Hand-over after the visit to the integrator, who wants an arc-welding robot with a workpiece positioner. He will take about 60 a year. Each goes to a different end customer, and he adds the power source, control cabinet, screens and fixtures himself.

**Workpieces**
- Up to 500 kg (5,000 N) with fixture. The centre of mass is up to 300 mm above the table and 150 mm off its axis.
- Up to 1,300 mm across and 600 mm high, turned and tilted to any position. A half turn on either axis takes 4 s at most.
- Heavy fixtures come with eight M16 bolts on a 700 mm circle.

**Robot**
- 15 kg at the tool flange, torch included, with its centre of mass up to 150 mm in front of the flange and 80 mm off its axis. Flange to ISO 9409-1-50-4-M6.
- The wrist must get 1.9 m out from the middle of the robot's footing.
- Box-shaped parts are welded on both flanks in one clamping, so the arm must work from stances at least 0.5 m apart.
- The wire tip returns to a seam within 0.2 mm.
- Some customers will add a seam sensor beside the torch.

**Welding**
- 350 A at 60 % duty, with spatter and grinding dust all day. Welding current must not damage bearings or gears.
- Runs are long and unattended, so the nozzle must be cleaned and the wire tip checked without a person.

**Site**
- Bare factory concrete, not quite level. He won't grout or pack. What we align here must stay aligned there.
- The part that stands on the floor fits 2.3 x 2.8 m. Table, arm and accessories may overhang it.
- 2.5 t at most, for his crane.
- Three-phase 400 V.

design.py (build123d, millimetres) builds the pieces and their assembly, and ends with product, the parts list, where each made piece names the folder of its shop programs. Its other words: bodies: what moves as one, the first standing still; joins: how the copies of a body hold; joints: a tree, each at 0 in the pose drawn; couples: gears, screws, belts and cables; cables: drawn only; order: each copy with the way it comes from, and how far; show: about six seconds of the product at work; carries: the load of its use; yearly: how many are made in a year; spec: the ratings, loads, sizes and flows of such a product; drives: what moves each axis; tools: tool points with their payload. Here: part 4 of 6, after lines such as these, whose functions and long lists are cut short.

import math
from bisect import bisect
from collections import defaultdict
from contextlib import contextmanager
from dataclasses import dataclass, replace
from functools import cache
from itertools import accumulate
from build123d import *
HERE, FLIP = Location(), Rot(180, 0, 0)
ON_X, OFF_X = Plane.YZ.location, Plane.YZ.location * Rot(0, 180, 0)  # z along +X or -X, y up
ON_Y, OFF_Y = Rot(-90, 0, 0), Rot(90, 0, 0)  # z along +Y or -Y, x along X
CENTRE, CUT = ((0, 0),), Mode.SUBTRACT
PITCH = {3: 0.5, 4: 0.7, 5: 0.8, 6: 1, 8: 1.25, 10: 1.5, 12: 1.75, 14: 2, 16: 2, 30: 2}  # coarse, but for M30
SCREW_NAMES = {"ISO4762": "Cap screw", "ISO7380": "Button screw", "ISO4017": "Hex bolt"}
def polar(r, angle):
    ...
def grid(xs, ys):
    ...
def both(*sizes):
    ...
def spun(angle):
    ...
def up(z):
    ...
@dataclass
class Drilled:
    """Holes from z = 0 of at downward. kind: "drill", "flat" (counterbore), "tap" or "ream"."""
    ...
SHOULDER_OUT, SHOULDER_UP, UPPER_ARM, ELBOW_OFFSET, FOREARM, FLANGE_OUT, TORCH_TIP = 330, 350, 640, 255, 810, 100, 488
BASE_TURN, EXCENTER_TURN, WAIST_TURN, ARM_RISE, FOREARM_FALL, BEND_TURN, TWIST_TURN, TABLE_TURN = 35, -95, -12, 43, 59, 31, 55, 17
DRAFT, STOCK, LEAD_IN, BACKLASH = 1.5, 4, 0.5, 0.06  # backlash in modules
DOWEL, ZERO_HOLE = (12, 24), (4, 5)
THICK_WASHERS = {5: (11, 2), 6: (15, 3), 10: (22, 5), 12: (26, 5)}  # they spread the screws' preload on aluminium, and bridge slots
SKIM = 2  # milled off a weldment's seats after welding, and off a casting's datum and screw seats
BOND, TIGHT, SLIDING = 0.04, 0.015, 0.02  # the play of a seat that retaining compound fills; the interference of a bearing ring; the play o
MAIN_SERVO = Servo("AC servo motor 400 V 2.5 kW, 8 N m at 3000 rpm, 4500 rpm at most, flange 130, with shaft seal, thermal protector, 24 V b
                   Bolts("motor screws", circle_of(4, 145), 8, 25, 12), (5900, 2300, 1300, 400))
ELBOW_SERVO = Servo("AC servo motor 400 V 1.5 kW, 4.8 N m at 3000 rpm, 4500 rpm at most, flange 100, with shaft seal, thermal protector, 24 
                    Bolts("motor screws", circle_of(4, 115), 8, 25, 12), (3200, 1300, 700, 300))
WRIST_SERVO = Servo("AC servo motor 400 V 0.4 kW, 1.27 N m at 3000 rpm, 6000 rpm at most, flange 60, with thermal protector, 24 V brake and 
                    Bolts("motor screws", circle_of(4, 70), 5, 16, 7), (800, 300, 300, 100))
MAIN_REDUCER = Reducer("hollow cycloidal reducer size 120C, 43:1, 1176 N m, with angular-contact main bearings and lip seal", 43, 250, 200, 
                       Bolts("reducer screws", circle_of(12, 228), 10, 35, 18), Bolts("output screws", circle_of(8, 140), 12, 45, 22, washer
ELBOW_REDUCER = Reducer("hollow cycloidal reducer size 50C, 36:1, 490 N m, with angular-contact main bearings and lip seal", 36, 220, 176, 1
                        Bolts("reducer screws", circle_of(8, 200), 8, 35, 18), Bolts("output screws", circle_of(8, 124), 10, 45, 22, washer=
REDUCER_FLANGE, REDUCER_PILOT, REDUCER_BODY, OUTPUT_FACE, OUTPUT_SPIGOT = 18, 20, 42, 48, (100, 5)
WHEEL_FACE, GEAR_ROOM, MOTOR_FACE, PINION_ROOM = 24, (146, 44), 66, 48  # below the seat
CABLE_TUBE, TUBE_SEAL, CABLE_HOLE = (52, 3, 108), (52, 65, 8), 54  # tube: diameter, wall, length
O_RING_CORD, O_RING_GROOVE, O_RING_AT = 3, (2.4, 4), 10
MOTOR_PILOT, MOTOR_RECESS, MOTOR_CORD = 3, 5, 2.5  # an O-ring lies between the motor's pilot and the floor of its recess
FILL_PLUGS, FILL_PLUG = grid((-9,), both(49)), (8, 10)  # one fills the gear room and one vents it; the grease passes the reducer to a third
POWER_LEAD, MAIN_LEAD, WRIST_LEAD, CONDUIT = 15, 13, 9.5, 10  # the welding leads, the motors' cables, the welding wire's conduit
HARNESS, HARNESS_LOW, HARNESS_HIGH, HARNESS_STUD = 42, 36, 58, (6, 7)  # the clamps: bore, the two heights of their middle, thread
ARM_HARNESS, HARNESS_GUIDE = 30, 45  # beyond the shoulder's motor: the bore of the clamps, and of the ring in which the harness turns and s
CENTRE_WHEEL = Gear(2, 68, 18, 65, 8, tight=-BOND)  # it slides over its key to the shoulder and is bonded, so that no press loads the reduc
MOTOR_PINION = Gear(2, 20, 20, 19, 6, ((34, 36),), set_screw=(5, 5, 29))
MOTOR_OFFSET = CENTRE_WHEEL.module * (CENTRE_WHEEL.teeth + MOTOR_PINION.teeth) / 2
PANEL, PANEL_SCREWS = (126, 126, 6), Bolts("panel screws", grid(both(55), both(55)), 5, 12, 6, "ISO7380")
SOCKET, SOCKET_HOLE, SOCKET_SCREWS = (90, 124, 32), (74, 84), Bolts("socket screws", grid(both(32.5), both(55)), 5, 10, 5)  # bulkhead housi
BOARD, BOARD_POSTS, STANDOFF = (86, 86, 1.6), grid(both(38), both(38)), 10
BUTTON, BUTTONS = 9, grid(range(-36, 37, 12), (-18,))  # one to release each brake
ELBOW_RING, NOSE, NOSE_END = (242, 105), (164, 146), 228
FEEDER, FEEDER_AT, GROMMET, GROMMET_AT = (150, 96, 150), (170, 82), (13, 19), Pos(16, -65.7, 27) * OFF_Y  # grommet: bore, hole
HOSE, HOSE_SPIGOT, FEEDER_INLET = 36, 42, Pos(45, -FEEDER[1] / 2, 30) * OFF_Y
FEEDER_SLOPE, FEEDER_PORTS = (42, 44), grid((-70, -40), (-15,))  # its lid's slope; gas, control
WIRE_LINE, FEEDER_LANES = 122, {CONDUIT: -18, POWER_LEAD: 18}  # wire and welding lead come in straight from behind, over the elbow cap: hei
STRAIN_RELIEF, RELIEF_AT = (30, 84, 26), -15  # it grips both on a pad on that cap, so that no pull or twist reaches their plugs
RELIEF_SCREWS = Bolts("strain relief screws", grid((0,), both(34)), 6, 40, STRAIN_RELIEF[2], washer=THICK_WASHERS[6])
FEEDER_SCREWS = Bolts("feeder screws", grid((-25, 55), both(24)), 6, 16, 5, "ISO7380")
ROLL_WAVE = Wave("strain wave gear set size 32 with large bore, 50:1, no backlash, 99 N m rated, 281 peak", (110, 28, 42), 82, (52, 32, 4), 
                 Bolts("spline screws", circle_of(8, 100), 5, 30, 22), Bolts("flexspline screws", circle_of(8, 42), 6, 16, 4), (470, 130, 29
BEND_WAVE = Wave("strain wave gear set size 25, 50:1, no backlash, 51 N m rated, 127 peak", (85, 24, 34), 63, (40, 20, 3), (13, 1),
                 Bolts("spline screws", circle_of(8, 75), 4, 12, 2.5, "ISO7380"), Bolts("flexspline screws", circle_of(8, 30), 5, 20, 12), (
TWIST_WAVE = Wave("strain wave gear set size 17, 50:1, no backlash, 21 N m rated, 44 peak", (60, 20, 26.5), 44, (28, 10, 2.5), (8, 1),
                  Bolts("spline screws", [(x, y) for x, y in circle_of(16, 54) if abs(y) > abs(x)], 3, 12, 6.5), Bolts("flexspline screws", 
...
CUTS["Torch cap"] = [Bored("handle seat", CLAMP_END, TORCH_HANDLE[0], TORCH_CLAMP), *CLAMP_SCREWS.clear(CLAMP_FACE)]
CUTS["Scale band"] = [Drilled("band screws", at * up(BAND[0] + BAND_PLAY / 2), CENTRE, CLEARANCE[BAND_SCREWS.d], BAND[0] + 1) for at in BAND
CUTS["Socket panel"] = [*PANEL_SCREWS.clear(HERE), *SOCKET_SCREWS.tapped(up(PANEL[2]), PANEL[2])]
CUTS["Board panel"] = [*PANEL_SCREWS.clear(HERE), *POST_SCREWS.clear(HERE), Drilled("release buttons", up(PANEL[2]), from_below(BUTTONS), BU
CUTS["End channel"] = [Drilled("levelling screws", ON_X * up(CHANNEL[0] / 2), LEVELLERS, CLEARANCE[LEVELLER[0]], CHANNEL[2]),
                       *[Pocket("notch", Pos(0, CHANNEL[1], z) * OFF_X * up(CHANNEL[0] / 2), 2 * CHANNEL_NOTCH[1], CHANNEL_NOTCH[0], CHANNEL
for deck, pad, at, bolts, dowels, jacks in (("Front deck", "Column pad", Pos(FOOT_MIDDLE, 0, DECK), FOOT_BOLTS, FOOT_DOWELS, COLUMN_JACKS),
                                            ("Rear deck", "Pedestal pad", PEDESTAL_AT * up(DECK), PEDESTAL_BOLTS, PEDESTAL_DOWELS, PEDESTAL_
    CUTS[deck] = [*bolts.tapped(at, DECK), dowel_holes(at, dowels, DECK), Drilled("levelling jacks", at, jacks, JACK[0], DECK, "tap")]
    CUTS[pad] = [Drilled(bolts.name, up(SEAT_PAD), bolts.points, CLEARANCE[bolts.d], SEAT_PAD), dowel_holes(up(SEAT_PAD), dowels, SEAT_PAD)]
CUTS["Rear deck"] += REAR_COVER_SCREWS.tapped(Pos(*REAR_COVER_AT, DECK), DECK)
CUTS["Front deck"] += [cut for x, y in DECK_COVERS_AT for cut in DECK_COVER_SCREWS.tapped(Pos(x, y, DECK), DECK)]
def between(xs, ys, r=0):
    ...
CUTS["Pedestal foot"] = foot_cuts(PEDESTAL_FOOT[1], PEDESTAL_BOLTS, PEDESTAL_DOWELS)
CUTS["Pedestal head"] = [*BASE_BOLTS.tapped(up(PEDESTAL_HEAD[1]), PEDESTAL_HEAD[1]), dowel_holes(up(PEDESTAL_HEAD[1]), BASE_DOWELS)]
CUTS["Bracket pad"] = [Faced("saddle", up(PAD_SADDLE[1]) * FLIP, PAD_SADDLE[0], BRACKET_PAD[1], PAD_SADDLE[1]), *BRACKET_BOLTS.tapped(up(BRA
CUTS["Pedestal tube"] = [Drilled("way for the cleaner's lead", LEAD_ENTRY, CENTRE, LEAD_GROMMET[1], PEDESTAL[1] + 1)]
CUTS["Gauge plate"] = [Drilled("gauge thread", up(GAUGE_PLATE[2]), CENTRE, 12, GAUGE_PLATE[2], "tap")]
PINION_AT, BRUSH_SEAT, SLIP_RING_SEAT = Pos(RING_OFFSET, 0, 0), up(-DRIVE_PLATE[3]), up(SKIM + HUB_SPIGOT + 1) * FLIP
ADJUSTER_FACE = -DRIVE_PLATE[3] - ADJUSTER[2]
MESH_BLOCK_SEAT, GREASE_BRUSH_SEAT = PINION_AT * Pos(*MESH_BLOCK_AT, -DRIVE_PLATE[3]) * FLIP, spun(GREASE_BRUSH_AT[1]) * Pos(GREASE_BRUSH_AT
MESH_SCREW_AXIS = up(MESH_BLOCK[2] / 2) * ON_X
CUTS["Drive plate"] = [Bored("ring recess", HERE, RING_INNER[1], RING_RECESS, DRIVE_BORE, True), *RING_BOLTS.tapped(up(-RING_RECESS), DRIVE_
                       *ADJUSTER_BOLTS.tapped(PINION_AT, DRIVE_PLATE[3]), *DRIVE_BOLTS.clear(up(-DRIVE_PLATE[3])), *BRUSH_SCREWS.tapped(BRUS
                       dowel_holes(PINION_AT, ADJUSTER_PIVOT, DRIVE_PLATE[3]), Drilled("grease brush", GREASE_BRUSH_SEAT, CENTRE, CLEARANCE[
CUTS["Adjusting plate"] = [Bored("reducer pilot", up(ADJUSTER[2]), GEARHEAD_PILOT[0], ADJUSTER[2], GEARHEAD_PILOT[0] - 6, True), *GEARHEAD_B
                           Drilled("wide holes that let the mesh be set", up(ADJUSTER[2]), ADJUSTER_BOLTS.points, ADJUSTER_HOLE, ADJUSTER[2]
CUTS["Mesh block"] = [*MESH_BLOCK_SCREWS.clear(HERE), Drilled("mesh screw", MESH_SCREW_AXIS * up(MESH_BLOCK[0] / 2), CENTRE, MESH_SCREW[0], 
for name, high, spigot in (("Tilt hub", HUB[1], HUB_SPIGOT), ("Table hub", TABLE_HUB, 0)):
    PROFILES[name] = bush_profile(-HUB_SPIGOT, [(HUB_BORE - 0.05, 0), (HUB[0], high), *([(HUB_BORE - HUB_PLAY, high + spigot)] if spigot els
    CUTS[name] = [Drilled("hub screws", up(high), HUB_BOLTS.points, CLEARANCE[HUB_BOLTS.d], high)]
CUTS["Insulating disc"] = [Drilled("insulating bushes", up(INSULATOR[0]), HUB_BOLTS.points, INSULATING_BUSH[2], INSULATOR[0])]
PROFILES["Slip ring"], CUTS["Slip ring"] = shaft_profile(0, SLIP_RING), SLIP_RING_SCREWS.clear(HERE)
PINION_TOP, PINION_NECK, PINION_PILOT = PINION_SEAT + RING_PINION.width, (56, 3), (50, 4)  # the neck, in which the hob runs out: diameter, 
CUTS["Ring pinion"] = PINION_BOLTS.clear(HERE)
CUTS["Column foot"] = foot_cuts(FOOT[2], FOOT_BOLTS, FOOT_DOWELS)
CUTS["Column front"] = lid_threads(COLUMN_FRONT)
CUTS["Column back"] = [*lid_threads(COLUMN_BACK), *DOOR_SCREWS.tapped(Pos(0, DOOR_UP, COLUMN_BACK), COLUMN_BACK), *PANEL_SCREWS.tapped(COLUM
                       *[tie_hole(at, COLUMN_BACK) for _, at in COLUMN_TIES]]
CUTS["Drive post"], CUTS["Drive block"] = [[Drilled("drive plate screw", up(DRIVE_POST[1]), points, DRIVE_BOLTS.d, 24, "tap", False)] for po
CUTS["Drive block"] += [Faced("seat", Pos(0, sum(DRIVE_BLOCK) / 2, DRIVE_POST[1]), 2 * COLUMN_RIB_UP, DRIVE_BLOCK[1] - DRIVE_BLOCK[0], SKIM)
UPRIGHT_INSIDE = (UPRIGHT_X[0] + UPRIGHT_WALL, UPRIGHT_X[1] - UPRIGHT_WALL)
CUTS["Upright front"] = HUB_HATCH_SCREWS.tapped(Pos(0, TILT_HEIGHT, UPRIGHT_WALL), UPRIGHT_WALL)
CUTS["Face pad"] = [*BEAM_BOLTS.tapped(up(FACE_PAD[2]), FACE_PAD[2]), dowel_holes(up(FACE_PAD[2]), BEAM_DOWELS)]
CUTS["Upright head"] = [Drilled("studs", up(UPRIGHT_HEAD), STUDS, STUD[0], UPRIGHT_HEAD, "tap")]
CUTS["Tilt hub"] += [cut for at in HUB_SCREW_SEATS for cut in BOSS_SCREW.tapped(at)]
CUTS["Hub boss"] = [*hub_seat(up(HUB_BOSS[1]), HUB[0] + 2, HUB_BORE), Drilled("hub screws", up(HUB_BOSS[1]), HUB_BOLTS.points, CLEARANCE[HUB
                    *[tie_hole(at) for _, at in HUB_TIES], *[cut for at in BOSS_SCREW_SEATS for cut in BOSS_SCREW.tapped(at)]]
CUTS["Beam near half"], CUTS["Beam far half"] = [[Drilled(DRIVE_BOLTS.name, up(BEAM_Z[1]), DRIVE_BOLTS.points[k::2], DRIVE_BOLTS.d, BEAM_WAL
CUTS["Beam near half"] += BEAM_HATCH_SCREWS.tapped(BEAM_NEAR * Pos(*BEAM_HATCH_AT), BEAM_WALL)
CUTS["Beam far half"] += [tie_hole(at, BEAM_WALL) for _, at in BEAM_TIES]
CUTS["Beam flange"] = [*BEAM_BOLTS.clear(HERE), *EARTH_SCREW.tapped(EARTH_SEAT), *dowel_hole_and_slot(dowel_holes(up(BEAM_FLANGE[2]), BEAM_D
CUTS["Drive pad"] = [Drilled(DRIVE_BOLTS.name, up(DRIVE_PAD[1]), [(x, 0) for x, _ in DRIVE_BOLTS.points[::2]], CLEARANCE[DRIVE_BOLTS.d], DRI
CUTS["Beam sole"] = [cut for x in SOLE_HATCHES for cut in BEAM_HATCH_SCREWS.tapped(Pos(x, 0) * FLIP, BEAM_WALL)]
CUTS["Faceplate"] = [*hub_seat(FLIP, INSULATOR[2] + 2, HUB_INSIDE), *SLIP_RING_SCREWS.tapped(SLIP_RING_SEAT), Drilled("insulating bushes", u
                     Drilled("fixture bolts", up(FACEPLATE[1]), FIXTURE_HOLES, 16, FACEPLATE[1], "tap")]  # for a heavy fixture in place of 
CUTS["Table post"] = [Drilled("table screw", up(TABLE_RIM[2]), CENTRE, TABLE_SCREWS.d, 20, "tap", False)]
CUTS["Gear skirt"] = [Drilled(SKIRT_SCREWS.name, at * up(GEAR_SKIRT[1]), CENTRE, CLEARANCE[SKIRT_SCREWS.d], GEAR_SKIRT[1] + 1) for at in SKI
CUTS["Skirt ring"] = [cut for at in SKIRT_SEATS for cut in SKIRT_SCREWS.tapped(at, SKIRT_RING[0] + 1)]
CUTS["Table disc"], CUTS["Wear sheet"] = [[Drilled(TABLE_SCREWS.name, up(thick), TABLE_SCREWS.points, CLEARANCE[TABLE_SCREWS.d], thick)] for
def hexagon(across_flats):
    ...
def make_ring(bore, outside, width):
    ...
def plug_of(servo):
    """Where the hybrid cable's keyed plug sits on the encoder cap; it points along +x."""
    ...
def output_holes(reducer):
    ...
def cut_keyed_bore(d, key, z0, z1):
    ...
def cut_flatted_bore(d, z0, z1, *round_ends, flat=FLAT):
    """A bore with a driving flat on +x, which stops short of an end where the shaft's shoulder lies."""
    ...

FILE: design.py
def make_wave_generator(wave):
    (_, z0, z1), (bore, flat) = wave.ring, wave.shaft
    with BuildPart() as part:
        turned(closed(stepped(z0, (wave.cup - 1.66, z1 - 1.5), (bore + 3, z1 - 1), lead=0.3)))
        cut_flatted_bore(bore, z0, z1, z0, z1 - 1, flat=flat)
    return part.part


def set_screw_seat(pulley):
    return up((pulley.width + pulley.hub[1]) / 2) * ON_X


def pulley_thread(pulley):
    return Drilled("set screw", set_screw_seat(pulley) * up(pulley.hub[0] / 2), CENTRE, SET_SCREW[0], (pulley.hub[0] - pulley.bore) / 2 + 1, "tap")

def add_pulley(pulley):
    rod(2 * pulley.radius, 0, pulley.width)
    rod(pulley.hub[0], pulley.width, pulley.hub[1])
    for z in [{"face": 0, "hub": pulley.width - 0.6}[end] for end in pulley.flanges]:
        rod(2 * pulley.radius + 4, z, z + 0.6)


def make_motor_pulley():
    with BuildPart() as part:
        add_pulley(MOTOR_PULLEY)
        cut_keyed_bore(MOTOR_PULLEY.bore, WRIST_SERVO.shaft[2], 0, MOTOR_PULLEY.hub[1])
        machine([pulley_thread(MOTOR_PULLEY)])
    return part.part


def make_tube_pulley(pulley, bearing=None):
    with BuildPart() as part:
        add_pulley(pulley)
        seat = [(bearing[1] - TIGHT, bearing[2])] if bearing else []
        turned(closed(stepped(0, *seat, (pulley.bore, pulley.hub[1]), lead=-LEAD_IN)), mode=CUT)
        machine([pulley_thread(pulley)])
    return part.part


def make_wrist_pulley(pulley):
    with BuildPart() as part:
        add_pulley(pulley)
        cut_flatted_bore(pulley.bore, 0, pulley.hub[1], pulley.hub[1])
    return part.part


IDLER_WRAP = -IDLER[0] / 2 - BELT_BACK
BELT_RUNS = {"roll": [(0, 0, ROLL_PULLEY.radius), (*WRIST_MOTORS["roll"], MOTOR_PULLEY.radius)],
             "bend": [(0, 0, BEND_PULLEY.radius), (*WRIST_MOTORS["bend"], MOTOR_PULLEY.radius)],
             "wrist": [(0, 0, WRIST_PULLEY.radius), (SIDE_SHAFTS_AT, 0, WRIST_PULLEY.radius), (*WRIST_IDLER_AT, IDLER_WRAP)]}


def make_toothed_belt(run, width):
    return plate(belt(BELT_RUNS[run], -BELT_BACK), width, windows=[belt(BELT_RUNS[run])])


def make_idler_stud(high, bolts):
    """Turned about its screw, it sets the belt's tension."""
    with BuildPart() as part:
        turned(closed(stepped(0, (IDLER[1], 3.03), (IDLER[1] + 2, high - 2.03), (IDLER[1], high), lead=0.3)))
        machine(bolts.clear(HERE, high - bolts.grip))
    return part.part


def make_idler_roller(high):
    with BuildPart() as part:
        turned(closed(stepped(1, (IDLER[0], high), lead=0.3), stepped(1, (IDLER[1] + 0.06, 3), (IDLER[1] + 2.06, high - 2), (IDLER[1] + 0.06, high), lead=-0.3)))
    return part.part


def make_coupling_hub(keyed):
    """Its jaws lie about z = 0, with the spider's arms drawn on them"""
    d, length = COUPLING
    with BuildPart() as part:
        rod(d, -length / 2, 1.5 * length)
        for side in (-1, 1):
            block((0, side * d), (0, side * d), both(length / 2), mode=CUT)
        rod(BEVEL_SEAT + 4, -length / 2, length / 2, mode=CUT)
        if keyed:
            cut_keyed_bore(*WRIST_SERVO.shaft[::2], length / 2, 1.5 * length)
        else:
            cut_flatted_bore(TWIST_SHAFT, length / 2, 1.5 * length)
    return part.part


def make_damping_ring():
    """Its lips keep it on the bearing."""
    _, d, width = STEADY_BEARING
    with BuildPart() as part:
        turned(closed(stepped(-1, (BEND_TUBE[0] - 2 * BEND_TUBE[1] + 0.2, width + 1), lead=0.3)))
        rod(d - 1.2, -1, width + 1, mode=CUT)
        rod(d - 0.1, 0, width, mode=CUT)
    return part.part


def make_shim(bore, outside, thickness=SHIM):
    return plate(disc(outside), thickness, windows=[disc(bore)])


def mitre_teeth(teeth):
    """The toothed cone of a straight mitre gear, apex at the origin and its back toward +z, with a tooth on +x. Also returns where its roots end."""
    m, lean = BEVEL_MODULE, math.cos(math.radians(45))
    virtual, small = teeth / lean, 1 - BEVEL_FACE
    spot = lambda h: (m * teeth / 2 + h * lean, m * teeth / 2 - h * lean)  # radius and z at h above the pitch cone
    heights = [m * share for share in (-1.25, -0.45, 0.25, 1)]
    flank = [(spot(h), half_tooth(m, virtual, m * virtual / 2 + h) / lean) for h in heights]
    heels = [[Vector(*polar(r, 360 * k / teeth + side * half), z) for side in (-1, 1) for (r, z), half in flank[::-side]] for k in range(teeth)]
    rim = [point for heel in heels for point in heel]
    ends = [[heel[i], heel[i + 1], heel[-i - 2], heel[-i - 1]] for heel in heels for i in range(len(flank) - 1)] + [[heel[i] for heel in heels for i in (0, -1)]]
    flanks = [[a, b, b * small, a * small] for a, b in zip(rim, [*rim[1:], rim[0]])]
    faces = [Face(Wire.make_polygon(corners)) for corners in [*ends, *[[point * small for point in end] for end in ends], *flanks]]
    return Solid(Shell(faces)), spot(heights[0])[1]


def make_mitre_gear(teeth, back):
    cone, heel = mitre_teeth(teeth)
    with BuildPart() as part:
        add(cone)
        turned(closed(stepped(heel - 0.5, (0.7 * BEVEL_MODULE * teeth, back - 1), (BEVEL_SEAT + 4, back), lead=0.3)))
        cut_flatted_bore(BEVEL_SEAT, 0, back, back)
    return part.part


def make_tube_mitre_gear():
    (cone, heel), back = mitre_teeth(BEND_MITRE[0]), SIDE_SHAFTS_AT - WRIST_BACK
    with BuildPart() as part:
        add(cone)
        turned(closed(stepped(heel - 0.5, (BEND_TUBE[0] + 7, back - 1), (BEND_TUBE[0] + 4, back), lead=0.3)))
        cut_flatted_bore(BEND_TUBE[0], back - TUBE_SEAT, back, back, flat=TUBE_FLAT)
        rod(TWIST_SHAFT + 3, 0, back, mode=CUT)
    return part.part


def make_slewing_inner_ring():
    bore, outside, top = RING_INNER
    with BuildPart() as part:
        turned(closed(stepped(-RING_RECESS, (outside - 0.05, 18.03), (outside + 8, 31.97), (outside - 0.05, top)), stepped(-RING_RECESS, (bore, top), lead=-LEAD_IN)))
        machine(RING_BOLTS.clear(up(-RING_RECESS), top + RING_RECESS - RING_BOLTS.grip))
    return part.part


def make_slewing_gear_ring():
    race = RING_INNER[1] + 0.02
    with BuildPart() as part:
        slab(toothed(RING_MODULE, RING_TEETH, RING_BACKLASH), *RING_GEAR)
        rod(HUB[0], RING_FOOT, RING_GEAR[0])
        turned(closed(stepped(RING_FOOT, (race, 18), (race + 8.05, 32), (race, RING_HEIGHT - HUB_SPIGOT - 1), (HUB_BORE, RING_HEIGHT), lead=-LEAD_IN)), mode=CUT)
        machine(HUB_BOLTS.tapped(up(RING_HEIGHT)))
    return part.part


GEARHEAD_MOTOR = up(-GEARHEAD[1]) * FLIP


def make_gearhead_case():
    """z = 0 on the adjusting plate, the output up; the motor flange is part of it."""
    with BuildPart() as part:
        turned(closed(stepped(-GEARHEAD[1], (GEARHEAD[0], 0), (GEARHEAD_PILOT[0] - 0.04, GEARHEAD_PILOT[1])),
                      stepped(-GEARHEAD[1], (MAIN_SERVO.pilot, 4 - GEARHEAD[1]), (36.06, -45), (44.06, -35), (36.06, -16), (GEARHEAD_OUTPUT[0] + 6.06, -4), (GEARHEAD_OUTPUT[0] + 0.06, GEARHEAD_PILOT[1]), lead=-LEAD_IN)))
        machine(GEARHEAD_BOLTS.clear(FLIP, GEARHEAD[1] - GEARHEAD_BOLTS.grip) + MAIN_SERVO.bolts.tapped(GEARHEAD_MOTOR))
    return part.part


def make_gearhead_output():
    d, top = GEARHEAD_OUTPUT
    with BuildPart() as part:
        turned(closed(stepped(-15.97, (d + 6, -4.03), (d, top), (PINION_PILOT[0] - 0.04, top + PINION_PILOT[1] - 1))))
        machine(PINION_BOLTS.tapped(up(top)))
    return part.part


def make_gearhead_input():
    d, length, key = MAIN_SERVO.shaft
    with BuildPart() as part:
        turned(closed(stepped(6 - GEARHEAD[1], (36, -44.97), (44, -35.03), (36, -16.5))))
        cut_keyed_bore(d, key, -GEARHEAD[1], length + 1 - GEARHEAD[1])
    return part.part


def make_earth_brush():
    """Holder and two sprung brushes, which reach up through the slewing ring; z = 0 under the drive plate."""
    reach = ((TABLE_DRIVE * BRUSH_SEAT).inverse() * TABLE * SLIP_RING_SEAT * up(SLIP_RING[1])).position.Z
    with BuildPart() as part:
        slab(oblong(*BRUSH_HOLDER), -15, reach - 8)
        for x in BRUSHES_AT:
            slab(oblong(*BRUSH, 0, x), 0, reach)
        slab(oblong(40, 136, 6), -BRUSH_SCREWS.grip, 0)
        rod(12, -BRUSH_STUD, 0)
        machine(BRUSH_SCREWS.clear(FLIP))
    return part.part


def make_grease_brush():
    """It is fed through its hollow stem, from a nipple behind the drive plate. Its bristles are drawn only as far as the tips of the teeth"""
    (d, length), reach = GREASE_STEM, GREASE_BRUSH_AT[0] - RING_MODULE * (RING_TEETH / 2 + 1) - 0.3
    with BuildPart() as part:
        turned(closed(stepped(-length - 7, (6.5, -length - 3), (4.5, -length), (d, 0), (GREASE_BRUSH, RING_GEAR[1]))))
        block((-reach, 0), both(d / 2), (RING_GEAR[0], RING_GEAR[1] - 1))
    return part.part


def make_insulating_bush():
    bore, sleeve, _, collar, high = INSULATING_BUSH
    foot = 1 + SKIM - FACEPLATE[1] - INSULATOR[0]
    with BuildPart() as part:
        turned([(bore, foot), (sleeve, foot), (sleeve, 0), (collar, 0), (collar, high), (bore, high)])
    return part.part


def make_screw_cap():
    """It grips the head of one of the table's screws, and covers washer and collar down to the faceplate."""
    collar, high = INSULATING_BUSH[3:]
    seat, head = high + TABLE_HUB_BOLTS.washer[1], 17.8
    with BuildPart() as part:
        turned([(collar + 1, 0), (collar + 6, 0), (collar + 6, seat + 2), (head + 6, seat + 4), (head + 6, seat + 15), (0, seat + 15),
                (0, seat + 12.5), (head, seat + 12.5), (head, seat + 0.5), (collar + 1, seat + 0.5)])
    return part.part


def make_socket():
    w, h, high = SOCKET
    with BuildPart() as part:
        slab(oblong(w, h, 4), 0, SOCKET_SCREWS.grip)
        slab(oblong(w - 8, h - 28, 4), 0, high)
        slab(oblong(SOCKET_HOLE[0] - 1, SOCKET_HOLE[1] - 1, 3), -12, 0)
        rod(6, -w / 2, w / 2, up(high - 16) * ON_X, grid(both(28), (0,)))
        slab(oblong(*SOCKET_HOLE, 2), high - 10, high, mode=CUT)
        machine(SOCKET_SCREWS.clear(HERE))
    return part.part


def make_harness_clamp(high, bore=HARNESS):
    """A two-piece ring on a stud; the harness runs along x."""
    with BuildPart() as part:
        turned(closed(stepped(-HARNESS_STUD[1], (HARNESS_STUD[0], 1))))
        slab(hexagon(10), 0, high)
        rod(bore + 5, -7, 7, up(high) * ON_X)
        rod(bore, -7, 7, up(high) * ON_X, mode=CUT)
    return part.part


def make_cable_lug(barrel, bolts):
    """Its lead leaves toward -y."""
    with BuildPart() as part:
        slab(oblong(13, 24, 5, 0, -5), 0, bolts.grip)
        rod(barrel, 12, 8 + 2 * barrel, up(barrel / 2 + 0.5) * OFF_Y)
        machine(bolts.clear(HERE))
    return part.part


def make_release_button():
    """It stands on the board, and its cap lies flush in the panel."""
    with BuildPart() as part:
        slab(oblong(BUTTON + 2, BUTTON + 2, 1), 0, STANDOFF - 0.3)
        turned(closed(stepped(0, (BUTTON, STANDOFF + PANEL[2] - 2), (BUTTON - 2, STANDOFF + PANEL[2]))))
    return part.part


def make_board_post():
    return plate(hexagon(5.5), STANDOFF, windows=[disc(3)])


def make_plug(shank, head, high, length):
    with BuildPart() as part:
        turned(closed([(shank - 1, -length), (shank + 0.6, 1 - length), (shank + 0.6, 0), (head, 0), (head, high - 1), (head - 2, high)]))
        rod(shank - 4, -length, 0, mode=CUT)
    return part.part


def make_collision_mount():
    """z along the last axis; its screws are reached through the dome."""
    with BuildPart() as part:
        rod(MOUNT, FLANGE_OUT + 20, MOUNT_END)
        fillet(part.faces().sort_by(Axis.Z)[0].edges(), 34)
        turned(closed(stepped(FLANGE_OUT - 4, (TOOL_PILOT[0] - 0.04, FLANGE_OUT), (TOOL_FLANGE[0], FLANGE_OUT + 30))))
        machine([*TOOL_SCREWS.clear(up(FLANGE_OUT), MOUNT_END - FLANGE_OUT - TOOL_SCREWS.grip), *MOUNT_SCREWS.tapped(up(MOUNT_END))])
        rod(6, FLANGE_OUT, FLANGE_OUT + 9, points=TOOL_DOWEL, mode=CUT)
    return part.part


TORCH_NUT, NECK_RADIUS = (52, 46), 40


def make_torch_handle():
    d, top, bottom = TORCH_HANDLE
    with BuildPart() as part:
        turned(closed(stepped(top - 44, (HOSE_SPIGOT, top - 28), (d + 8, top + 10), (d, bottom), (d - 10, bottom + TORCH_NUT[1] - 8), lead=3)))
        slab(oblong(26, 56, 8, 0, -44), top - 24, top + 2)
    return part.part


def make_torch_collar():
    return make_ring(TORCH_HANDLE[0], TORCH_NUT[0], 34)


def make_torch_nut():
    d, length = TORCH_NUT
    with BuildPart() as part:
        turned([(TORCH_HANDLE[0] - 10, 0), (d, 0), (d, length - 18), (d - 16, length), (21, length), (21, length - 8), (TORCH_HANDLE[0] - 10, length - 8)])
    return part.part


def make_torch_neck():
    """Swan neck and gas nozzle, aimed at the last axis."""
    start, tip = TORCH_HANDLE[2] + TORCH_NUT[1] - 8, (HANDLE.inverse() * Pos(TORCH_TIP, 0, 0)).position
    knee = Vector(start + 34, 0, 0)
    aim = (tip - knee).normalized()
    with BuildPart() as part:
        with BuildLine() as path:
            FilletPolyline((start, 0, 0), knee, tip - aim * 70, radius=NECK_RADIUS)
        sweep(ON_X * up(start) * disc(20), path.line)
        turned(closed([(26, -88), (26, -38), (19, -15), (1.2, -15), (1.2, 0)]), Plane(tip, z_dir=aim).location)
    return part.part


def make_hose_sleeve():
    """A ribbed sleeve that keeps the hose package from kinking; it grips a spigot below z = 0."""
    ribs = [(d, z + SLEEVE_RIB * k) for k in range(5) for d, z in ((46, 2), (50, 4), (50, 6), (46, 8))]
    with BuildPart() as part:
        turned([(HOSE_SPIGOT - 2.4, -14), (50, -14), (50, 0), *ribs, (HOSE + 5, 40), (HOSE + 1, 0), (HOSE_SPIGOT - 2.4, 0)])
    return part.part


def make_torch_sleeve():
    """The long sleeve at the torch, bent toward +x as the hose package holds it."""
    radius, angle = TORCH_SLEEVE
    axis, ribs = Axis((radius, 0, 0), (0, 1, 0)), int(math.radians(angle) * radius / (1.5 * SLEEVE_RIB))
    with BuildPart() as part:
        revolve(disc(HOSE + 7) - disc(HOSE + 1), axis, angle)
        turned([(HOSE_SPIGOT - 2.4, -14), (50, -14), (50, 0), (HOSE_SPIGOT - 2.4, 0)])
        for k in range(1, ribs + 1):
            turned([(HOSE + 3, -7), (46, -7), (48, -4), (46, -1), (HOSE + 3, -1)], along_sleeve(k * angle / ribs))
    return part.part


def along_sleeve(angle):
    return Pos(TORCH_SLEEVE[0], 0) * Rot(0, angle, 0) * Pos(-TORCH_SLEEVE[0], 0)


def make_grommet(bore, hole, length=8, tight=0.2):
    with BuildPart() as part:
        turned([(bore, -length), (hole + tight, -length), (hole + tight, 0), (hole + 7, 0), (hole + 4, 3), (bore, 3)])
    return part.part


def make_twin_grommet():
    """It lines the way through beam flange, face pad and upright, and grips both lines."""
    with BuildPart() as part:
        add(make_grommet(0, CABLE_WAY, UPRIGHT_INSIDE[0] - BEAM_X[1], tight=2))
        for d, y in CRADLE_LANES.items():
            rod(d, -CABLE_WAY, CABLE_WAY, points=[(-y, 0)], mode=CUT)
    return part.part


def make_wire_feeder():
    """Its back on z = 0; the hose package leaves toward +x, in line with the wire, which plugs in from -x beside the welding lead; gas and control come in from -y."""
    w, h, deep = FEEDER
    wire, lead = [Pos(-w / 2, FEEDER_LANES[d], WIRE_LINE) * OFF_X for d in (CONDUIT, POWER_LEAD)]
    with BuildPart() as part:
        slab(oblong(w, h, 10), 0, deep)
        fillet(part.faces().sort_by(Axis.Z)[-1].edges(), 6)
        slab(outline([(h / 2 - FEEDER_SLOPE[0], deep), (h / 2, deep - FEEDER_SLOPE[1]), (h / 2, deep)]), -w / 2, w / 2, ON_X, CUT)
        slab(oblong(w - 36, 36, 6, 0, FEEDER_LANES[CONDUIT]), deep - 2, deep, mode=CUT)
        rod(26, deep - 2, deep, points=grid(both(22), (FEEDER_LANES[CONDUIT],)))
        rod(HOSE_SPIGOT, -w - 18, -w / 2, wire)
        rod(CONDUIT + 4, -4, 8, wire)
        rod(22, -4, 8, lead)
        rod(13, -18, 8, lead, mode=CUT)  # IEC 60974-12 coupling, 13 mm pin
        rod(12, -5, 6, FEEDER_INLET, FEEDER_PORTS)
        machine(FEEDER_SCREWS.tapped(FLIP))
    return part.part


def make_strain_relief():
    """The lines run along x. Its two halves and their inserts are drawn shut, as one"""
    w, h, high = STRAIN_RELIEF
    with BuildPart() as part:
        slab(oblong(w, h, 4), 0, high)
        for d, y in FEEDER_LANES.items():
            turned(closed(stepped(-w / 2, (d, w / 2), lead=-3)), Pos(0, y, high / 2) * ON_X, CUT)
        machine(RELIEF_SCREWS.clear(HERE))
    return part.part


def make_torch_cleaner():
    """Frame with air motor, nozzle clamp and wire cutter; the valve box at its side and the spatter bowl under it."""
    w, deep, high = CLEANER
    with BuildPart() as part:
        slab(oblong(w, deep, 6), 0, high - 70)
        block((-58, 58), (-deep, -8), (25, 165), mode=CUT)
        turned(closed(stepped(20, (44, 125), (20, 170))), Pos(-8, -36))
        rod(10, 20, 170, points=[(-45, -40), (38, -40)])
        slab(oblong(62, 90, 5, -22, -12), high - 70, high - 18)
        rod(30, high - 50, high - 18, points=[(-22, -28)], mode=CUT)
        slab(oblong(44, 60, 4, 48, -5), high - 70, high)
        turned(closed(stepped(high - 1, (10, high + 55), (36, high + 80))), Pos(56, 0))
        rod(36, 0, deep / 2 + 12, Pos(-18, 0, 205) * OFF_Y)
        slab(between((-w / 2 - 66, 6 - w / 2), both(62), 5), 20, 246)
        rod(14, 58, 62, Pos(-w / 2 - 33, 0, 205) * OFF_Y, grid(both(14), both(16)), CUT)
        turned([(0, -125), (110, -125), (168, -75), (168, -45), (164, -45), (164, -74), (108, -123), (0, -123)])
        for y in both(59):
            block(both(20), (y - 2, y + 2), (-118, 0))
        machine(CLEANER_SCREWS.tapped(FLIP))
    return part.part


def make_gauge_pin():
    d, high = GAUGE_PIN
    with BuildPart() as part:
        turned(closed([(11, -GAUGE_PLATE[2]), (12, LEAD_IN - GAUGE_PLATE[2]), (12, 0), (d, 0), (d, high - 20), (1, high)]))
    return part.part


def make_earth_clamp():
    """A screw clamp over the faceplate's edge, which lies at x = 0."""
    with BuildPart() as part:
        slab(outline([(-10, FACEPLATE[1]), (1, FACEPLATE[1]), (1, -22), (-26, -22), (-26, -40), (24, -40), (24, FACEPLATE[1] + 16), (-10, FACEPLATE[1] + 16)]), -18, 18, OFF_Y)
        turned(closed(stepped(-75, (12, -6), (18, 0))), Pos(-10, 0))
        rod(7, -45, 45, Pos(-10, 0, -68) * ON_Y)
    return part.part


# ------------------------------------------------------------------ The list of pieces

ORANGE, BLUE, ANTHRACITE, COVER_GREY, DECK_GREY = "#f4500f paint", "#14549e paint", "#3d424b paint", "#6b6762 paint", "#5d5f62 paint"
S235, GEAR_STEEL, SHAFT_STEEL, AL_6061 = "mild steel S235", "case-hardening steel 16MnCr5", "alloy steel 42CrMo4", "aluminium 6061-T6"
PIECES = {}


def tapped_threads(cuts):
    return [{"male": False, "d": cut.d, "pitch": PITCH[cut.d], "from": list((cut.at * Pos(x, y)).position), "to": list((cut.at * Pos(x, y, -cut.depth)).position)}
            for cut in cuts if isinstance(cut, Drilled) and cut.kind == "tap" for x, y in cut.points]


def thread(male, d, pitch, z0, z1):
    return {"male": male, "d": d, "pitch": pitch, "from": [0, 0, z0], "to": [0, 0, z1]}

def made(material, finish, *names):
    for name in names:
        PIECES[name] = {"folder": name.lower().replace(" ", "_"), "material": material, "finish": finish, "threads": tapped_threads(CUTS.get(name, ()))}


def bought(name, what, grams, finish="steel", material="steel", threads=()):
    PIECES[name] = {"bought": what, "grams": grams, "finish": finish, "material": material, "threads": list(threads)}


made(S235, DECK_GREY, "End channel", "Side channel", "Bearer", "Front deck", "Rear deck", "Deck cover", "Rear cover", "Column pad", "Pedestal pad", "Lifting lug")
made(S235, ANTHRACITE, "Pedestal tube", "Pedestal foot", "Pedestal head", "Bracket pad", "Bracket flange", "Bracket arm", "Bracket post", "Bracket gusset", "Cleaner shelf", "Gauge plate")
made(S235, BLUE, "Column foot", "Column front", "Column near side", "Column far side", "Column back", "Column lid", "Column door", "Drive post", "Index pin")
made(S235, ORANGE, "Upright front", "Upright back", "Upright side", "Upright heel", "Upright head", "Hub boss", "Face pad", "Index lug", "Counterweight", "Hub hatch",
     "Beam near half", "Beam far half", "Drive pad", "Beam sole", "Beam end", "Beam flange", "Beam hatch", "Belly cover")
made(S235, "#77716d steel", "Faceplate", "Table rim", "Skirt ring", "Table post", "Rim lug", "Table disc", "Wear sheet", "Centre boss")
made(S235, "blackened steel", "Drive plate", "Adjusting plate", "Mesh block", "Bearing keeper")
made(S235, "zinc steel", "Socket panel", "Board panel", "Feeder plate", "Motor slide")
made(S235, COVER_GREY, "Elbow hatch")
made("structural steel S355", "steel", "Tilt hub", "Table hub", "Cable tube", "Roll tube", "Bend tube", "Flange washer")
made("ductile iron", ANTHRACITE, "Robot base")
made("ductile iron", ORANGE, "Excenter", "Carousel")
made("aluminium A356", ORANGE, "Upper arm", "Elbow housing", "Forearm", "Excenter hood", "Shoulder cap", "Elbow cap")
made(AL_6061, ORANGE, "Turntable")
made(AL_6061, "aluminium", "Motor plate", "Torch bracket", "Torch cap", "Wrist cover", "Roll quill", "Bend retainer")
made("aluminium 7075-T6", "aluminium", "Wrist housing", "Wrist cheek", "Bend body")
made("aluminium 5052-H32", "aluminium", "Type plate", "Load plate")
made("stainless steel 304", "stainless steel", "Scale band")
made("PA12", COVER_GREY, "Elbow dome", "Arm cover")
made("PA12", "#3a3634 paint", "Motor hood")
made(GEAR_STEEL, "steel", "Centre wheel", "Motor pinion", "Ring pinion")
made("hardened shaft steel", "steel", "Twist shaft")
made(SHAFT_STEEL, "steel", "Side shaft", "Cross shaft", "Bend wave shaft", "Twist wave shaft", "Bend hub", "Flange shaft", "Nose cap")
made(SHAFT_STEEL, "blackened steel", "Roll spindle", "Roll sleeve")
made("FR4", "green", "Brake board")
made("FR4", "#b9b36a plastic", "Gear skirt")
made("PA12", "white plastic", "Cable bush")
made("phenolic laminate", "#7a4a26 plastic", "Insulating disc")
made("brass C360", "brass", "Slip ring")
made(S235, BLUE, "Column rib", "Column ledge")
made(S235, ORANGE, "Upright rib")
made("PA12", ORANGE, "Waist lid")
made(S235, BLUE, "Drive block")
PIECES["Roll spindle"]["threads"].append(thread(True, LOCKNUT[0], LOCKNUT[3], *SPINDLE_THREAD))

SERVOS = {"Main": MAIN_SERVO, "Elbow": ELBOW_SERVO, "Wrist": WRIST_SERVO}
REDUCERS = {"Main": MAIN_REDUCER, "Elbow": ELBOW_REDUCER}
WAVES = {"Roll": ROLL_WAVE, "Bend": BEND_WAVE, "Twist": TWIST_WAVE}
BEARINGS = {"7013": (ROLL_BEARING, 430), "71912": (ROLL_TAIL_BEARING, 190), "71814": (BEND_BEARING, 130), "71810": (TRUNNION_BEARING, 50), "71906": (FLANGE_BEARING, 48),
            "6807": (QUILL_BEARING, 29), "6805": (TUBE_BEARING, 22), "6000": (SIDE_BEARING, 19), "6900": (INNER_BEARING, 10), "6800": (SMALL_BEARING, 6), "698": (STEADY_BEARING, 7), "625": (TAIL_BEARING, 5)}
for size, servo in SERVOS.items():
    for part_name, grams, finish in zip(("stator", "rotor", "brake", "encoder"), servo.grams, ("black paint", "steel", "dark grey paint", "black plastic")):
        bought(f"{size} motor {part_name}", servo.bought, grams, finish)
for size, reducer in REDUCERS.items():
    bought(f"{size} reducer case", reducer.bought, reducer.grams[0], "blackened steel")
    bought(f"{size} reducer output", reducer.bought, reducer.grams[1], threads=tapped_threads(output_holes(reducer)))
    bought(f"{size} reducer input", reducer.bought, reducer.grams[2])
    PIECES[f"{size} O-ring"] = {"bought": f"ORING {reducer.pilot - 2 * O_RING_GROOVE[0]:g}x{O_RING_CORD}"}
    PIECES[f"{size} motor O-ring"] = {"bought": f"ORING {SERVOS[size].pilot - 2 * MOTOR_CORD:g}x{MOTOR_CORD}"}
for axis, wave in WAVES.items():
    for part_name, grams in zip(("circular spline", "flexspline", "wave generator"), wave.grams):
        bought(f"{axis} {part_name}", wave.bought, grams)
PIECES["Bend circular spline"]["threads"] = tapped_threads(BEND_WAVE.case.tapped(up(BEND_WAVE.ring[2]), BEND_WAVE.ring[2] - BEND_WAVE.ring[1]))
for name, pulley, grams in (("Motor pulley", MOTOR_PULLEY, 58), ("Roll pulley", ROLL_PULLEY, 90), ("Bend pulley", BEND_PULLEY, 74),
                            ("Wrist pulley", WRIST_PULLEY, 35), ("Open wrist pulley", OPEN_WRIST_PULLEY, 35)):
    flanges = "flanged at its " + " and ".join(pulley.flanges) if pulley.flanges else "without flanges"
    bought(name, f"toothed belt pulley 3MGT, {pulley.teeth} teeth, bored {pulley.bore}, {flanges}", grams, "aluminium", "aluminium", () if pulley.bore == BEVEL_SEAT else tapped_threads([pulley_thread(pulley)]))
for run, width in (("roll", MOTOR_BELT), ("bend", MOTOR_BELT), ("wrist", WRIST_BELT)):
    bought(f"{run.title()} belt", f"toothed belt {BELT_LENGTHS[run]}-3MGT-{width}, glass cord", width, "black rubber", "rubber CR")
for part_name in ("stud", "roller"):
    bought(f"Wrist idler {part_name}", f"ball-bearing tension roller {IDLER[0]} x {WRIST_IDLER} on an eccentric stud", WRIST_IDLER)
bought("Motor coupling hub", f"hub of a plug-in jaw coupling size 9, 5 N m, bored {WRIST_SERVO.shaft[0]}, with its spider", 10, "aluminium", "aluminium")
bought("Shaft coupling hub", f"hub of a plug-in jaw coupling size 9, 5 N m, bored {TWIST_SHAFT}", 10, "aluminium", "aluminium")
bought("Damping ring", "lipped rubber damping ring for a 19 bearing in a 22 bore", 1, "black rubber", "rubber NBR")
for name, sizes, grams in (("Bend shim", BEND_SHIM, 1.8), ("Flange shim", FLANGE_SHIM, 1)):
    bought(name, "shim ring %.0f x %.0f, chosen from 0.3 to 0.7 in steps of 0.01" % sizes, grams)
bought("Roll shim", "hardened support ring %.0f x %.0f x %.0f, ground to suit" % ROLL_SHIM, 11)
for number, (sizes, grams) in BEARINGS.items():
    kind, clearance = "angular-contact ball" if number[0] == "7" else "ball", " C3" * (number in ("6000", "6900", "6800", "625"))
    for ring, share in (("inner", 0.32), ("ball", 0.22), ("outer", 0.46)):
        bought(f"Bearing {number} {ring} ring", "sealed %s bearing %s-2RS%s, %d x %d x %d" % (kind, number, clearance, *sizes), round(grams * share, 1))
for name, sizes in (("Tube seal", TUBE_SEAL), ("Roll seal", ROLL_SEAL), ("Flange seal", FLANGE_SEAL)):
    bought(name, "radial shaft seal %d x %d x %d FKM" % sizes, sizes[1] // 4, "black rubber", "rubber FKM")
for name, teeth, grams in (("Mitre gear", MITRE[0], 13), ("Bend mitre gear", BEND_MITRE[0], 78), ("Tube mitre gear", BEND_MITRE[0], 80)):
    bought(name, f"hardened and lapped bevel gear, module {BEVEL_MODULE}, {teeth} teeth ({name.lower()})", grams)
SLEWING_RING = f"sealed cross-roller slewing ring bearing, bore {RING_INNER[0]}, module {RING_MODULE}, {RING_TEETH} teeth of 42CrMo4, induction-hardened to 55 HRC and ground, high spot marked"
bought("Slewing inner ring", SLEWING_RING, 7000)
bought("Slewing gear ring", SLEWING_RING, 10300, threads=tapped_threads(HUB_BOLTS.tapped(up(RING_HEIGHT))))
for size, ratio in POSITIONER_RATIOS.items():
    what = f"cycloidal reducer size 42N, {ratio}:1, 412 N m, sealed, with motor flange"
    bought(f"{size} gearhead case", what, 6200, "blackened steel", threads=tapped_threads(MAIN_SERVO.bolts.tapped(GEARHEAD_MOTOR)))
    bought(f"{size} gearhead output", what, 2300, threads=tapped_threads(PINION_BOLTS.tapped(up(GEARHEAD_OUTPUT[1]))))
    bought(f"{size} gearhead input", what, 260)
bought("Earth brush", "twin spring-loaded copper-graphite earthing brush 2 x 25 x 40, 400 A, in an insulated flange holder", 1200, "copper", "copper")
bought("Socket", "keyed modular multipole panel socket size 32 B, 500 V 16 A, with earthed shell, cable grip, 350 A contact and hose couplings", 750, "aluminium", "aluminium")
for name, high in (("Harness clamp", HARNESS_LOW), ("Tall harness clamp", HARNESS_HIGH)):
    bought(name, f"rubber-lined harness clamp {HARNESS} on an M6 stud, {high} high", 45, "zinc steel", threads=[thread(True, HARNESS_STUD[0], PITCH[HARNESS_STUD[0]], 0, -HARNESS_STUD[1])])
for d in CRADLE_LANES:
    bought(f"Cable clamp {d}", f"rubber-lined cable clamp {d} on an M6 stud, {HARNESS_HIGH} high", 40, "zinc steel", threads=PIECES["Harness clamp"]["threads"])
bought("Harness guide", f"smooth polyamide guide ring {HARNESS_GUIDE} on an M6 stud", 20, "black plastic", "PA6", PIECES["Harness clamp"]["threads"])
bought("Arm harness clamp", f"rubber-lined harness clamp {ARM_HARNESS} on an M6 stud, {HARNESS_LOW} high", 40, "zinc steel", threads=PIECES["Harness clamp"]["threads"])
bought("Insulating bush", "glass-epoxy insulating collar bush for M12", 8, "#b9b36a plastic", "FR4")
bought("Screw cap", f"rubber cap for an M12 cap screw on a {INSULATING_BUSH[3]} collar", 9, "black rubber", "rubber EPDM")
bought("Release button", "sealed momentary pushbutton switch 9 mm, 2 A 24 V, with board pins", 3, "black plastic", "PA6")
bought("Wrist plug", "push-in blanking plug 10", 0.5, "black rubber", "rubber EPDM")
for d, (across, thick) in THICK_WASHERS.items():
    bought(f"Thick washer M{d}", f"hardened washer {d + 0.5} x {across} x {thick}, 300 HV", round(0.0048 * across ** 2 * thick, 1))
bought("Small cable lug", "tubular cable lug 4 mm2 for M6, with toothed washer", 3, "copper", "copper")
bought("Cable lug", "tubular cable lug 25 mm2 for M6, with toothed washer", 15, "copper", "copper")
bought("Board post", "hexagon spacer M3 x 10, tapped through", 2, "brass", "brass", [thread(False, 3, PITCH[3], 0, STANDOFF)])
bought("Blanking plug", "push-in blanking plug 16", 2, "black rubber", "rubber EPDM")
bought("Column plug", "push-in blanking plug 16, wide head", 3, "light grey rubber", "rubber EPDM")
bought("Column cap", "push-in round cap 166", 100, "black rubber", "rubber EPDM")
bought("Collision mount", "robot torch collision mount with stop switch, for ISO 9409-1-50", 1100, "aluminium", "aluminium", tapped_threads(MOUNT_SCREWS.tapped(up(MOUNT_END))))
for name, grams, finish in (("Torch handle", 750, "black plastic"), ("Torch collar", 40, "#d8343c plastic"), ("Torch nut", 60, "#d8343c plastic"), ("Torch neck", 500, "copper")):
    bought(name, "MIG/MAG robot welding torch 350 A, gas-cooled, with insulated handle", grams, finish, "brass")
bought("Hose sleeve", "kink-protection sleeve for a hose package 36", 35, "black rubber", "rubber EPDM")
bought("Torch sleeve", "long kink-protection sleeve for a hose package 36", 90, "black rubber", "rubber EPDM")
bought("Grommet", "cable grommet %d x %d" % GROMMET, 4, "black rubber", "rubber EPDM")
bought("Small grommet", "cable grommet %d x %d" % LEAD_GROMMET, 2, "black rubber", "rubber EPDM")
bought("Bore grommet", "split cable grommet %d x %d x %d" % BORE_GROMMET, 190, "black rubber", "rubber EPDM")
bought("Rib grommet", "cable grommet %d x %d x %d" % RIB_GROMMET, 12, "black rubber", "rubber EPDM")
bought("Twin grommet", f"split cable sealing grommet for a {CABLE_WAY} hole, for two lines of {MAIN_LEAD} and {POWER_LEAD}", 360, "black rubber", "rubber EPDM")
bought("Strain relief", f"split twin cable clamp with flared rubber inserts for lines of {POWER_LEAD} and {CONDUIT}", 70, "black plastic", "PA6")
bought("Wire feeder", "four-roll robot wire feeder 42 V with gas valve and 400 A welding socket, insulated from its case", 3200, "aluminium", "aluminium", tapped_threads(FEEDER_SCREWS.tapped(FLIP)))
bought("Torch cleaner", "pneumatic torch cleaning station 24 V with wire cutter", 9500, "aluminium", "aluminium", tapped_threads(CLEANER_SCREWS.tapped(FLIP)))
bought("Locknut", "self-locking shaft locknut size 12, M60 x 2", 170, threads=[thread(False, LOCKNUT[0], LOCKNUT[3], 0, LOCKNUT[2])])
bought("Levelling jack", f"hollow levelling screw M{JACK[0]} x {PITCH[JACK[0]]} with foot {JACK_FOOT[0]}, {JACK[2]} high, bored for a floor anchor", 700, "zinc steel",
       threads=[thread(True, JACK[0], PITCH[JACK[0]], JACK_FOOT[1] + 8, JACK[2] - JACK_HEAD[1])])
bought("Jack nut", f"thin hexagon nut M{JACK[0]} x {PITCH[JACK[0]]}, ISO 8675", 130, "zinc steel", threads=[thread(False, JACK[0], PITCH[JACK[0]], 0, JACK_NUT[2])])
bought("Gauge pin", "torch checking pin M12", 400, threads=[thread(True, 12, PITCH[12], 0, -GAUGE_PLATE[2])])
bought("Grease plug", "hexagon screw plug M12 with sealing compound", 25, threads=[thread(True, 12, PITCH[12], 0, -12)])
bought("Earth clamp", "welding earth screw clamp 600 A", 700)

bought("Grease brush", f"gear lubricating brush {RING_GEAR[1] - RING_GEAR[0]} wide on a hollow M{GREASE_STEM[0]} stem with grease nipple", 60, "brass", "brass", [thread(True, GREASE_STEM[0], PITCH[GREASE_STEM[0]], 0, -GREASE_STEM[1])])
for name, what in {"Stud": "ROD M%dx%d" % STUD, "Nut": "ISO4032 M16", "Washer": "ISO7089 M16", "Dowel 6x16": "ISO2338 6x16", "Dowel 6x12": "ISO2338 6x12", "Dowel %dx%d" % DOWEL: "ISO2338 %dx%d" % DOWEL,
                   "Mesh screw": "ISO4026 M%dx%d" % MESH_SCREW, "Brush nut": f"ISO4032 M{GREASE_NUT[0]}",
                   "Levelling screw": "ISO4017 M%dx%d" % LEVELLER, "Levelling nut": f"ISO4032 M{LEVELLER[0]}", "Fill plug": "ISO4026 M%dx%d" % FILL_PLUG, "Set screw M%dx%d" % SET_SCREW: "ISO4026 M%dx%d" % SET_SCREW}.items():
    PIECES[name] = {"bought": what}

# ------------------------------------------------------------------ Putting it together: places, bodies, joins, joints and order

PLACES, BODIES = defaultdict(list), defaultdict(list, frame=[])
JOINS, JOINTS, COUPLES, DRIVES, ORDER = [], [], [], [], []
BENCH = [ORDER]  # the lists of steps that are open
# Screws are of grade 10.9. They and the set screws are set with medium threadlocker, the plugs with thread sealant, and the faces of the wrist's gear rooms with flange sealant.
# "glue" on a round seat is anaerobic retaining compound, which lets go when warmed; a key or flat carries the torque.
# "press" also stands for rubber plugs, grommets and sleeves that hold by their own stretch. Housings and rings are warmed to go on, so that no force passes through the balls.


def z_of(at):
    return list(Plane(at).z_dir)


def place(name, at, body):
    PLACES[name].append(at)
    BODIES[body].append(copy := f"{name}-{len(PLACES[name])}")
    return copy


def put(copies, way, travel):
    """A step: the copies come in down the z axis of way."""
    BENCH[-1].append({"put": copies, "from": z_of(way), "travel": travel})
    return copies


def fit(name, at, body, travel=60, way=None, **joins):
    """Places a copy, puts it in, and joins it to copies that are there."""
    copy, = put([place(name, at, body)], at if way is None else way, travel)
    JOINS.extend([copy, other, how] for how, others in joins.items() for other in ([others] if isinstance(others, str) else others))
    return copy


def fit_each(name, places, body, travel=60, way=None, **joins):
    copies = put([place(name, at, body) for at in places], places[0] if way is None else way, travel)
    JOINS.extend([copy, other, how] for how, other in joins.items() for copy in copies)
    return copies


def screw(bolts, at, body, sunk=0, aside=0):
    """sunk: how deep the heads lie. aside: each screw is first brought in from so far outside its pattern."""
    name, travel = f"{SCREW_NAMES[bolts.standard]} M{bolts.d}x{bolts.length}", bolts.length + sunk + 5
    PIECES[name] = {"bought": f"{bolts.standard} M{bolts.d}x{bolts.length}"}
    seats = [at * Pos(x, y, bolts.grip + bolts.washer[1]) for x, y in bolts.points]
    if bolts.washer[1]:
        fit_each(f"Thick washer M{bolts.d}", [seat * up(-bolts.washer[1]) for seat in seats], body, travel)
    if not aside:
        return fit_each(name, seats, body, travel)
    for seat in seats:
        outward = (seat.position - (at * up(bolts.grip)).position).normalized()
        BENCH[-1].append({"put": [place(name, seat, body)], "path": [list(Plane(at).z_dir * travel), list(outward * aside)]})


def pin(points, at, body, into):
    """Dowels that stand half out of the face at."""
    fit_each("Dowel %dx%d" % DOWEL, [at * Pos(x, y, -DOWEL[1] / 2) for x, y in points], body, 45, press=into)


@contextmanager
def group(name, way, travel, path=None):
    """What is built aside and then put in as one."""
    BENCH.append([])
    yield
    steps = BENCH.pop()
    BENCH[-1].append({"group": name, "steps": steps})
    BENCH[-1].append({"put": ["@" + name], "path": path} if path else {"put": ["@" + name], "from": z_of(way), "travel": travel})


def hinge(name, on, moves, at, span=None):
    JOINTS.append({"name": name, "type": "hinge", "on": on, "moves": moves, "at": list(at.position), "axis": z_of(at), **({"range": list(span)} if span else {})})


def run_in(housing, shaft, at):
    """A shaft's hinge."""
    hinge(shaft, housing, shaft, at)


def couple(follows, drive, ratio, follower, driver, **more):
    COUPLES.append({"follows": follows, "drive": drive, "ratio": ratio, "between": [follower, driver], **more})


def drive(joint, by, rated, speed, overload=2.5, **more):
    """overload: the amplifier's current limit, as a multiple of the rated torque."""
    DRIVES.append({"joint": joint, "by": by, "rated": rated, "peak": overload * rated, "speed": speed, "brake": True, **more})


def meshed(turn, teeth, toward, mate):
    """How far to turn a gear of mate teeth that lies in the direction toward from a gear turned by turn."""
    return toward + 180 + 180 / mate + (toward - turn) * teeth / mate


def mitre_meshed(gear_at, mate_at, teeth):
    """The frame of a mitre gear's mate, turned into mesh. Both frames lie at their common apex."""
    toward = lambda a, b: math.degrees(math.atan2(*z_of(a.inverse() * b)[1::-1]))
    return mate_at * spun(toward(mate_at, gear_at) + toward(gear_at, mate_at) + 180 / teeth)


def fit_gear(name, gear, at, body, hub_first=False, **joins):
    """A gear that begins at z = 0 of at and comes on from above, with its set screw."""
    seat = at * up(gear.length) * FLIP if hub_first else at
    copy = fit(name, seat, body, gear.length + 20, joins.pop("way", at), **joins)
    if gear.set_screw:
        d, length, z = gear.set_screw
        PIECES[f"Set screw M{d}x{length}"] = {"bought": f"ISO4026 M{d}x{length}"}
        fit(f"Set screw M{d}x{length}", seat * up(z) * ON_X * up(key_top(gear.bore, gear.key) + length), body, length + 4)
    return copy


def fit_bearing(number, at, inner, outer, way=None, travel=60):
    """inner, outer: the bodies of its rings, which it returns."""
    rings = {"inner": inner, "outer": outer, "ball": outer}
    return put([place(f"Bearing {number} {ring} ring", at, body) for ring, body in rings.items()], at if way is None else way, travel)[:2]


def pressed(*pairs):
    JOINS.extend([a, b, "press"] for a, b in pairs)


def bonded(*pairs):
    JOINS.extend([a, b, "glue"] for a, b in pairs)


def fit_servo(size, at, fixed, rotor, turn=0, plug=0):
    """Returns its stator and rotor."""
    return put([place(f"{size} motor stator", at, fixed), place(f"{size} motor rotor", at * spun(turn), rotor),
                place(f"{size} motor brake", at, fixed), place(f"{size} motor encoder", at * spun(plug), fixed)], at * FLIP, 60)[:2]


PLUGS = {}  # each axis: body and frame of its motor's plug


def fit_joint_motor(joint, size, at, housing, wheel, rated, speed, plug=165, travel=160):
    motor, turn = at * Pos(MOTOR_OFFSET, 0, -MOTOR_FACE), meshed(0, CENTRE_WHEEL.teeth, 0, MOTOR_PINION.teeth)
    fit(f"{size} motor O-ring", motor * up((MOTOR_PILOT + MOTOR_RECESS) / 2), housing, travel, motor * FLIP)
    with group(f"{joint} motor", motor * FLIP, travel):
        by = fit_servo(size, motor, housing, f"{joint} rotor", turn, plug)
        pinion = fit_gear("Motor pinion", MOTOR_PINION, motor * up(MOTOR_FACE - WHEEL_FACE + 1 - MOTOR_PINION.length) * spun(turn), f"{joint} rotor", hub_first=True)
    screw(SERVOS[size].bolts, motor * FLIP, housing)
    run_in(housing, f"{joint} rotor", motor)
    couple(f"{joint} rotor", f"{joint} centre wheel", -CENTRE_WHEEL.teeth / MOTOR_PINION.teeth, pinion, wheel)
    drive(joint, by, rated, speed)
    PLUGS[joint] = housing, motor * spun(plug) * plug_of(SERVOS[size])


def fit_joint_reducer(joint, size, at, housing, output, casing):
    """housing: the body that holds its case; output: the body on its output, and the seat in that body's frame. Returns the centre wheel.
    The tube's bare, greased nose passes the seal; the bush at that end follows from the motor's side."""
    reducer, centre = REDUCERS[size], f"{joint} centre wheel"
    fit("Tube seal", at * up(-GEAR_ROOM[1] - TUBE_SEAL[2]), housing, 110, press=casing)
    with group(f"{joint} reducer", at, 120):
        case, hub, sleeve = put([place(f"{size} reducer case", at, housing), place(f"{size} reducer output", output[1], output[0]), place(f"{size} reducer input", at, centre)], at, 60)
        wheel = fit("Centre wheel", at * up(-WHEEL_FACE - CENTRE_WHEEL.width), centre, 30, at * FLIP, glue=sleeve)
        tube = fit("Cable tube", at * up(OUTPUT_FACE - CABLE_TUBE[2]), output[0], 120, at * FLIP, glue=hub)
        fit("Cable bush", at * up(OUTPUT_FACE + OUTPUT_SPIGOT[1]), output[0], 70, glue=tube)
        pin(reducer.dowel, output[1] * up(OUTPUT_FACE), output[0], hub)
        fit("Fill plug", output[1] * Pos(*reducer.drain[0], OUTPUT_FACE), output[0], 20)
        fit(f"{size} O-ring", at * up(-O_RING_AT), housing, 20, at * FLIP)
    screw(reducer.case, at, housing)
    fit("Cable bush", at * up(OUTPUT_FACE - CABLE_TUBE[2]) * FLIP, output[0], 160, glue=tube)
    fit_each("Fill plug", [at * up(-MOTOR_FACE) * FLIP * Pos(x, y) for x, y in FILL_PLUGS], housing, 20)
    run_in(housing, centre, at)
    couple(centre, joint, -reducer.ratio, sleeve, hub, unit=True)
    return wheel


def fit_positioner_drive(joint, at, fixed, moving, turn, rated, speed):
    """Drive plate, slewing ring, and the geared motor on its adjusting plate.
    With the ring's high spot at the pinion, the mesh screw swings the plate in until 0.03 of play is left; only then are its four screws tightened. Wear is taken up in the same way.
    The tilt's mesh is set again through the column's door, once the cradle hangs on it with its empty table."""
    drive_plate = fit("Drive plate", at, fixed)
    pin(ADJUSTER_PIVOT, at * PINION_AT * up(-DRIVE_PLATE[3]), fixed, drive_plate)
    _, ring = put([place("Slewing inner ring", at, fixed), place("Slewing gear ring", at * spun(turn), moving)], at, 60)
    screw(RING_BOLTS, at * up(-RING_RECESS), fixed)
    fit("Grease brush", at * GREASE_BRUSH_SEAT, fixed)
    fit("Brush nut", at * GREASE_BRUSH_SEAT * up(-DRIVE_PLATE[3]) * FLIP, fixed, 30)
    head, shaft, rotor, size = at * PINION_AT * up(ADJUSTER_FACE), f"{joint} pinion", f"{joint} rotor", joint.title()
    turning = head * spun(meshed(turn, RING_TEETH, 0, RING_PINION.teeth))
    with group(f"{joint} geared motor", at * FLIP, 110):
        fit("Adjusting plate", head, fixed)
        _, output, sleeve = put([place(f"{size} gearhead case", head, fixed), place(f"{size} gearhead output", turning, shaft), place(f"{size} gearhead input", head, rotor)], at * FLIP, 40)
        screw(GEARHEAD_BOLTS, head * FLIP, fixed)
        foot = turning * up(GEARHEAD_OUTPUT[1])
        pinion = fit("Ring pinion", foot, shaft)
        screw(PINION_BOLTS, foot, shaft)
        by = fit_servo("Main", head * up(-GEARHEAD[1]), fixed, rotor)
        screw(MAIN_SERVO.bolts, head * GEARHEAD_MOTOR, fixed)
    screw(ADJUSTER_BOLTS, at * PINION_AT * up(-DRIVE_PLATE[3]) * FLIP, fixed)
    fit("Mesh block", at * MESH_BLOCK_SEAT, fixed)
    screw(MESH_BLOCK_SCREWS, at * MESH_BLOCK_SEAT, fixed)
    fit("Mesh screw", at * MESH_BLOCK_SEAT * MESH_SCREW_AXIS * up(ADJUSTER[0] / 2 - MESH_BLOCK_AT[0] + MESH_SCREW[1]), fixed, 30)
    run_in(fixed, shaft, head)
    run_in(fixed, rotor, head * up(-GEARHEAD[1]))
    couple(shaft, joint, -RING_TEETH / RING_PINION.teeth, pinion, ring)
    couple(rotor, shaft, POSITIONER_RATIOS[size], sleeve, output, unit=True)
    drive(joint, by, rated, speed, overload=2)
    PLUGS[joint] = fixed, head * up(-GEARHEAD[1]) * plug_of(MAIN_SERVO)


def fit_cable_clamps(ties, at, body, travel=20):
    for d, seat in ties:
        fit(f"Cable clamp {d}", at * seat, body, travel)


def fit_socket_panel(at):
    fit("Socket panel", at, "frame")
    screw(PANEL_SCREWS, at, "frame")
    fit("Socket", at * up(PANEL[2]), "frame")
    screw(SOCKET_SCREWS, at * up(PANEL[2]), "frame")


# The nine axes. Ranges count from the pose as drawn.
hinge("excenter", "frame", "excenter", ECC, (-165, 175))
hinge("waist", "excenter", "carousel", CAROUSEL, (-170 - WAIST_TURN, 170 - WAIST_TURN))
hinge("shoulder", "carousel", "upper arm", ARM * SHOULDER_OUTPUT, (ARM_RISE - 180, ARM_RISE + 35))
hinge("elbow", "upper arm", "elbow", ARM * ELBOW_OUTPUT, (-120 - ARM_RISE - FOREARM_FALL, 170 - ARM_RISE - FOREARM_FALL))
hinge("roll", "elbow", "forearm", FORE * ON_X * up(NOSE_END), (-180, 180))
hinge("bend", "forearm", "hand", WRIST * ON_Y, (-135 - BEND_TURN, 135 - BEND_TURN))
hinge("twist", "hand", "flange", BEND * ON_X * up(FLANGE_BEARINGS_AT[1]), (-300 - TWIST_TURN, 300 - TWIST_TURN))
hinge("tilt", "frame", "cradle", TILT_DRIVE, (-180, 180))
hinge("table", "cradle", "table", TABLE_DRIVE)
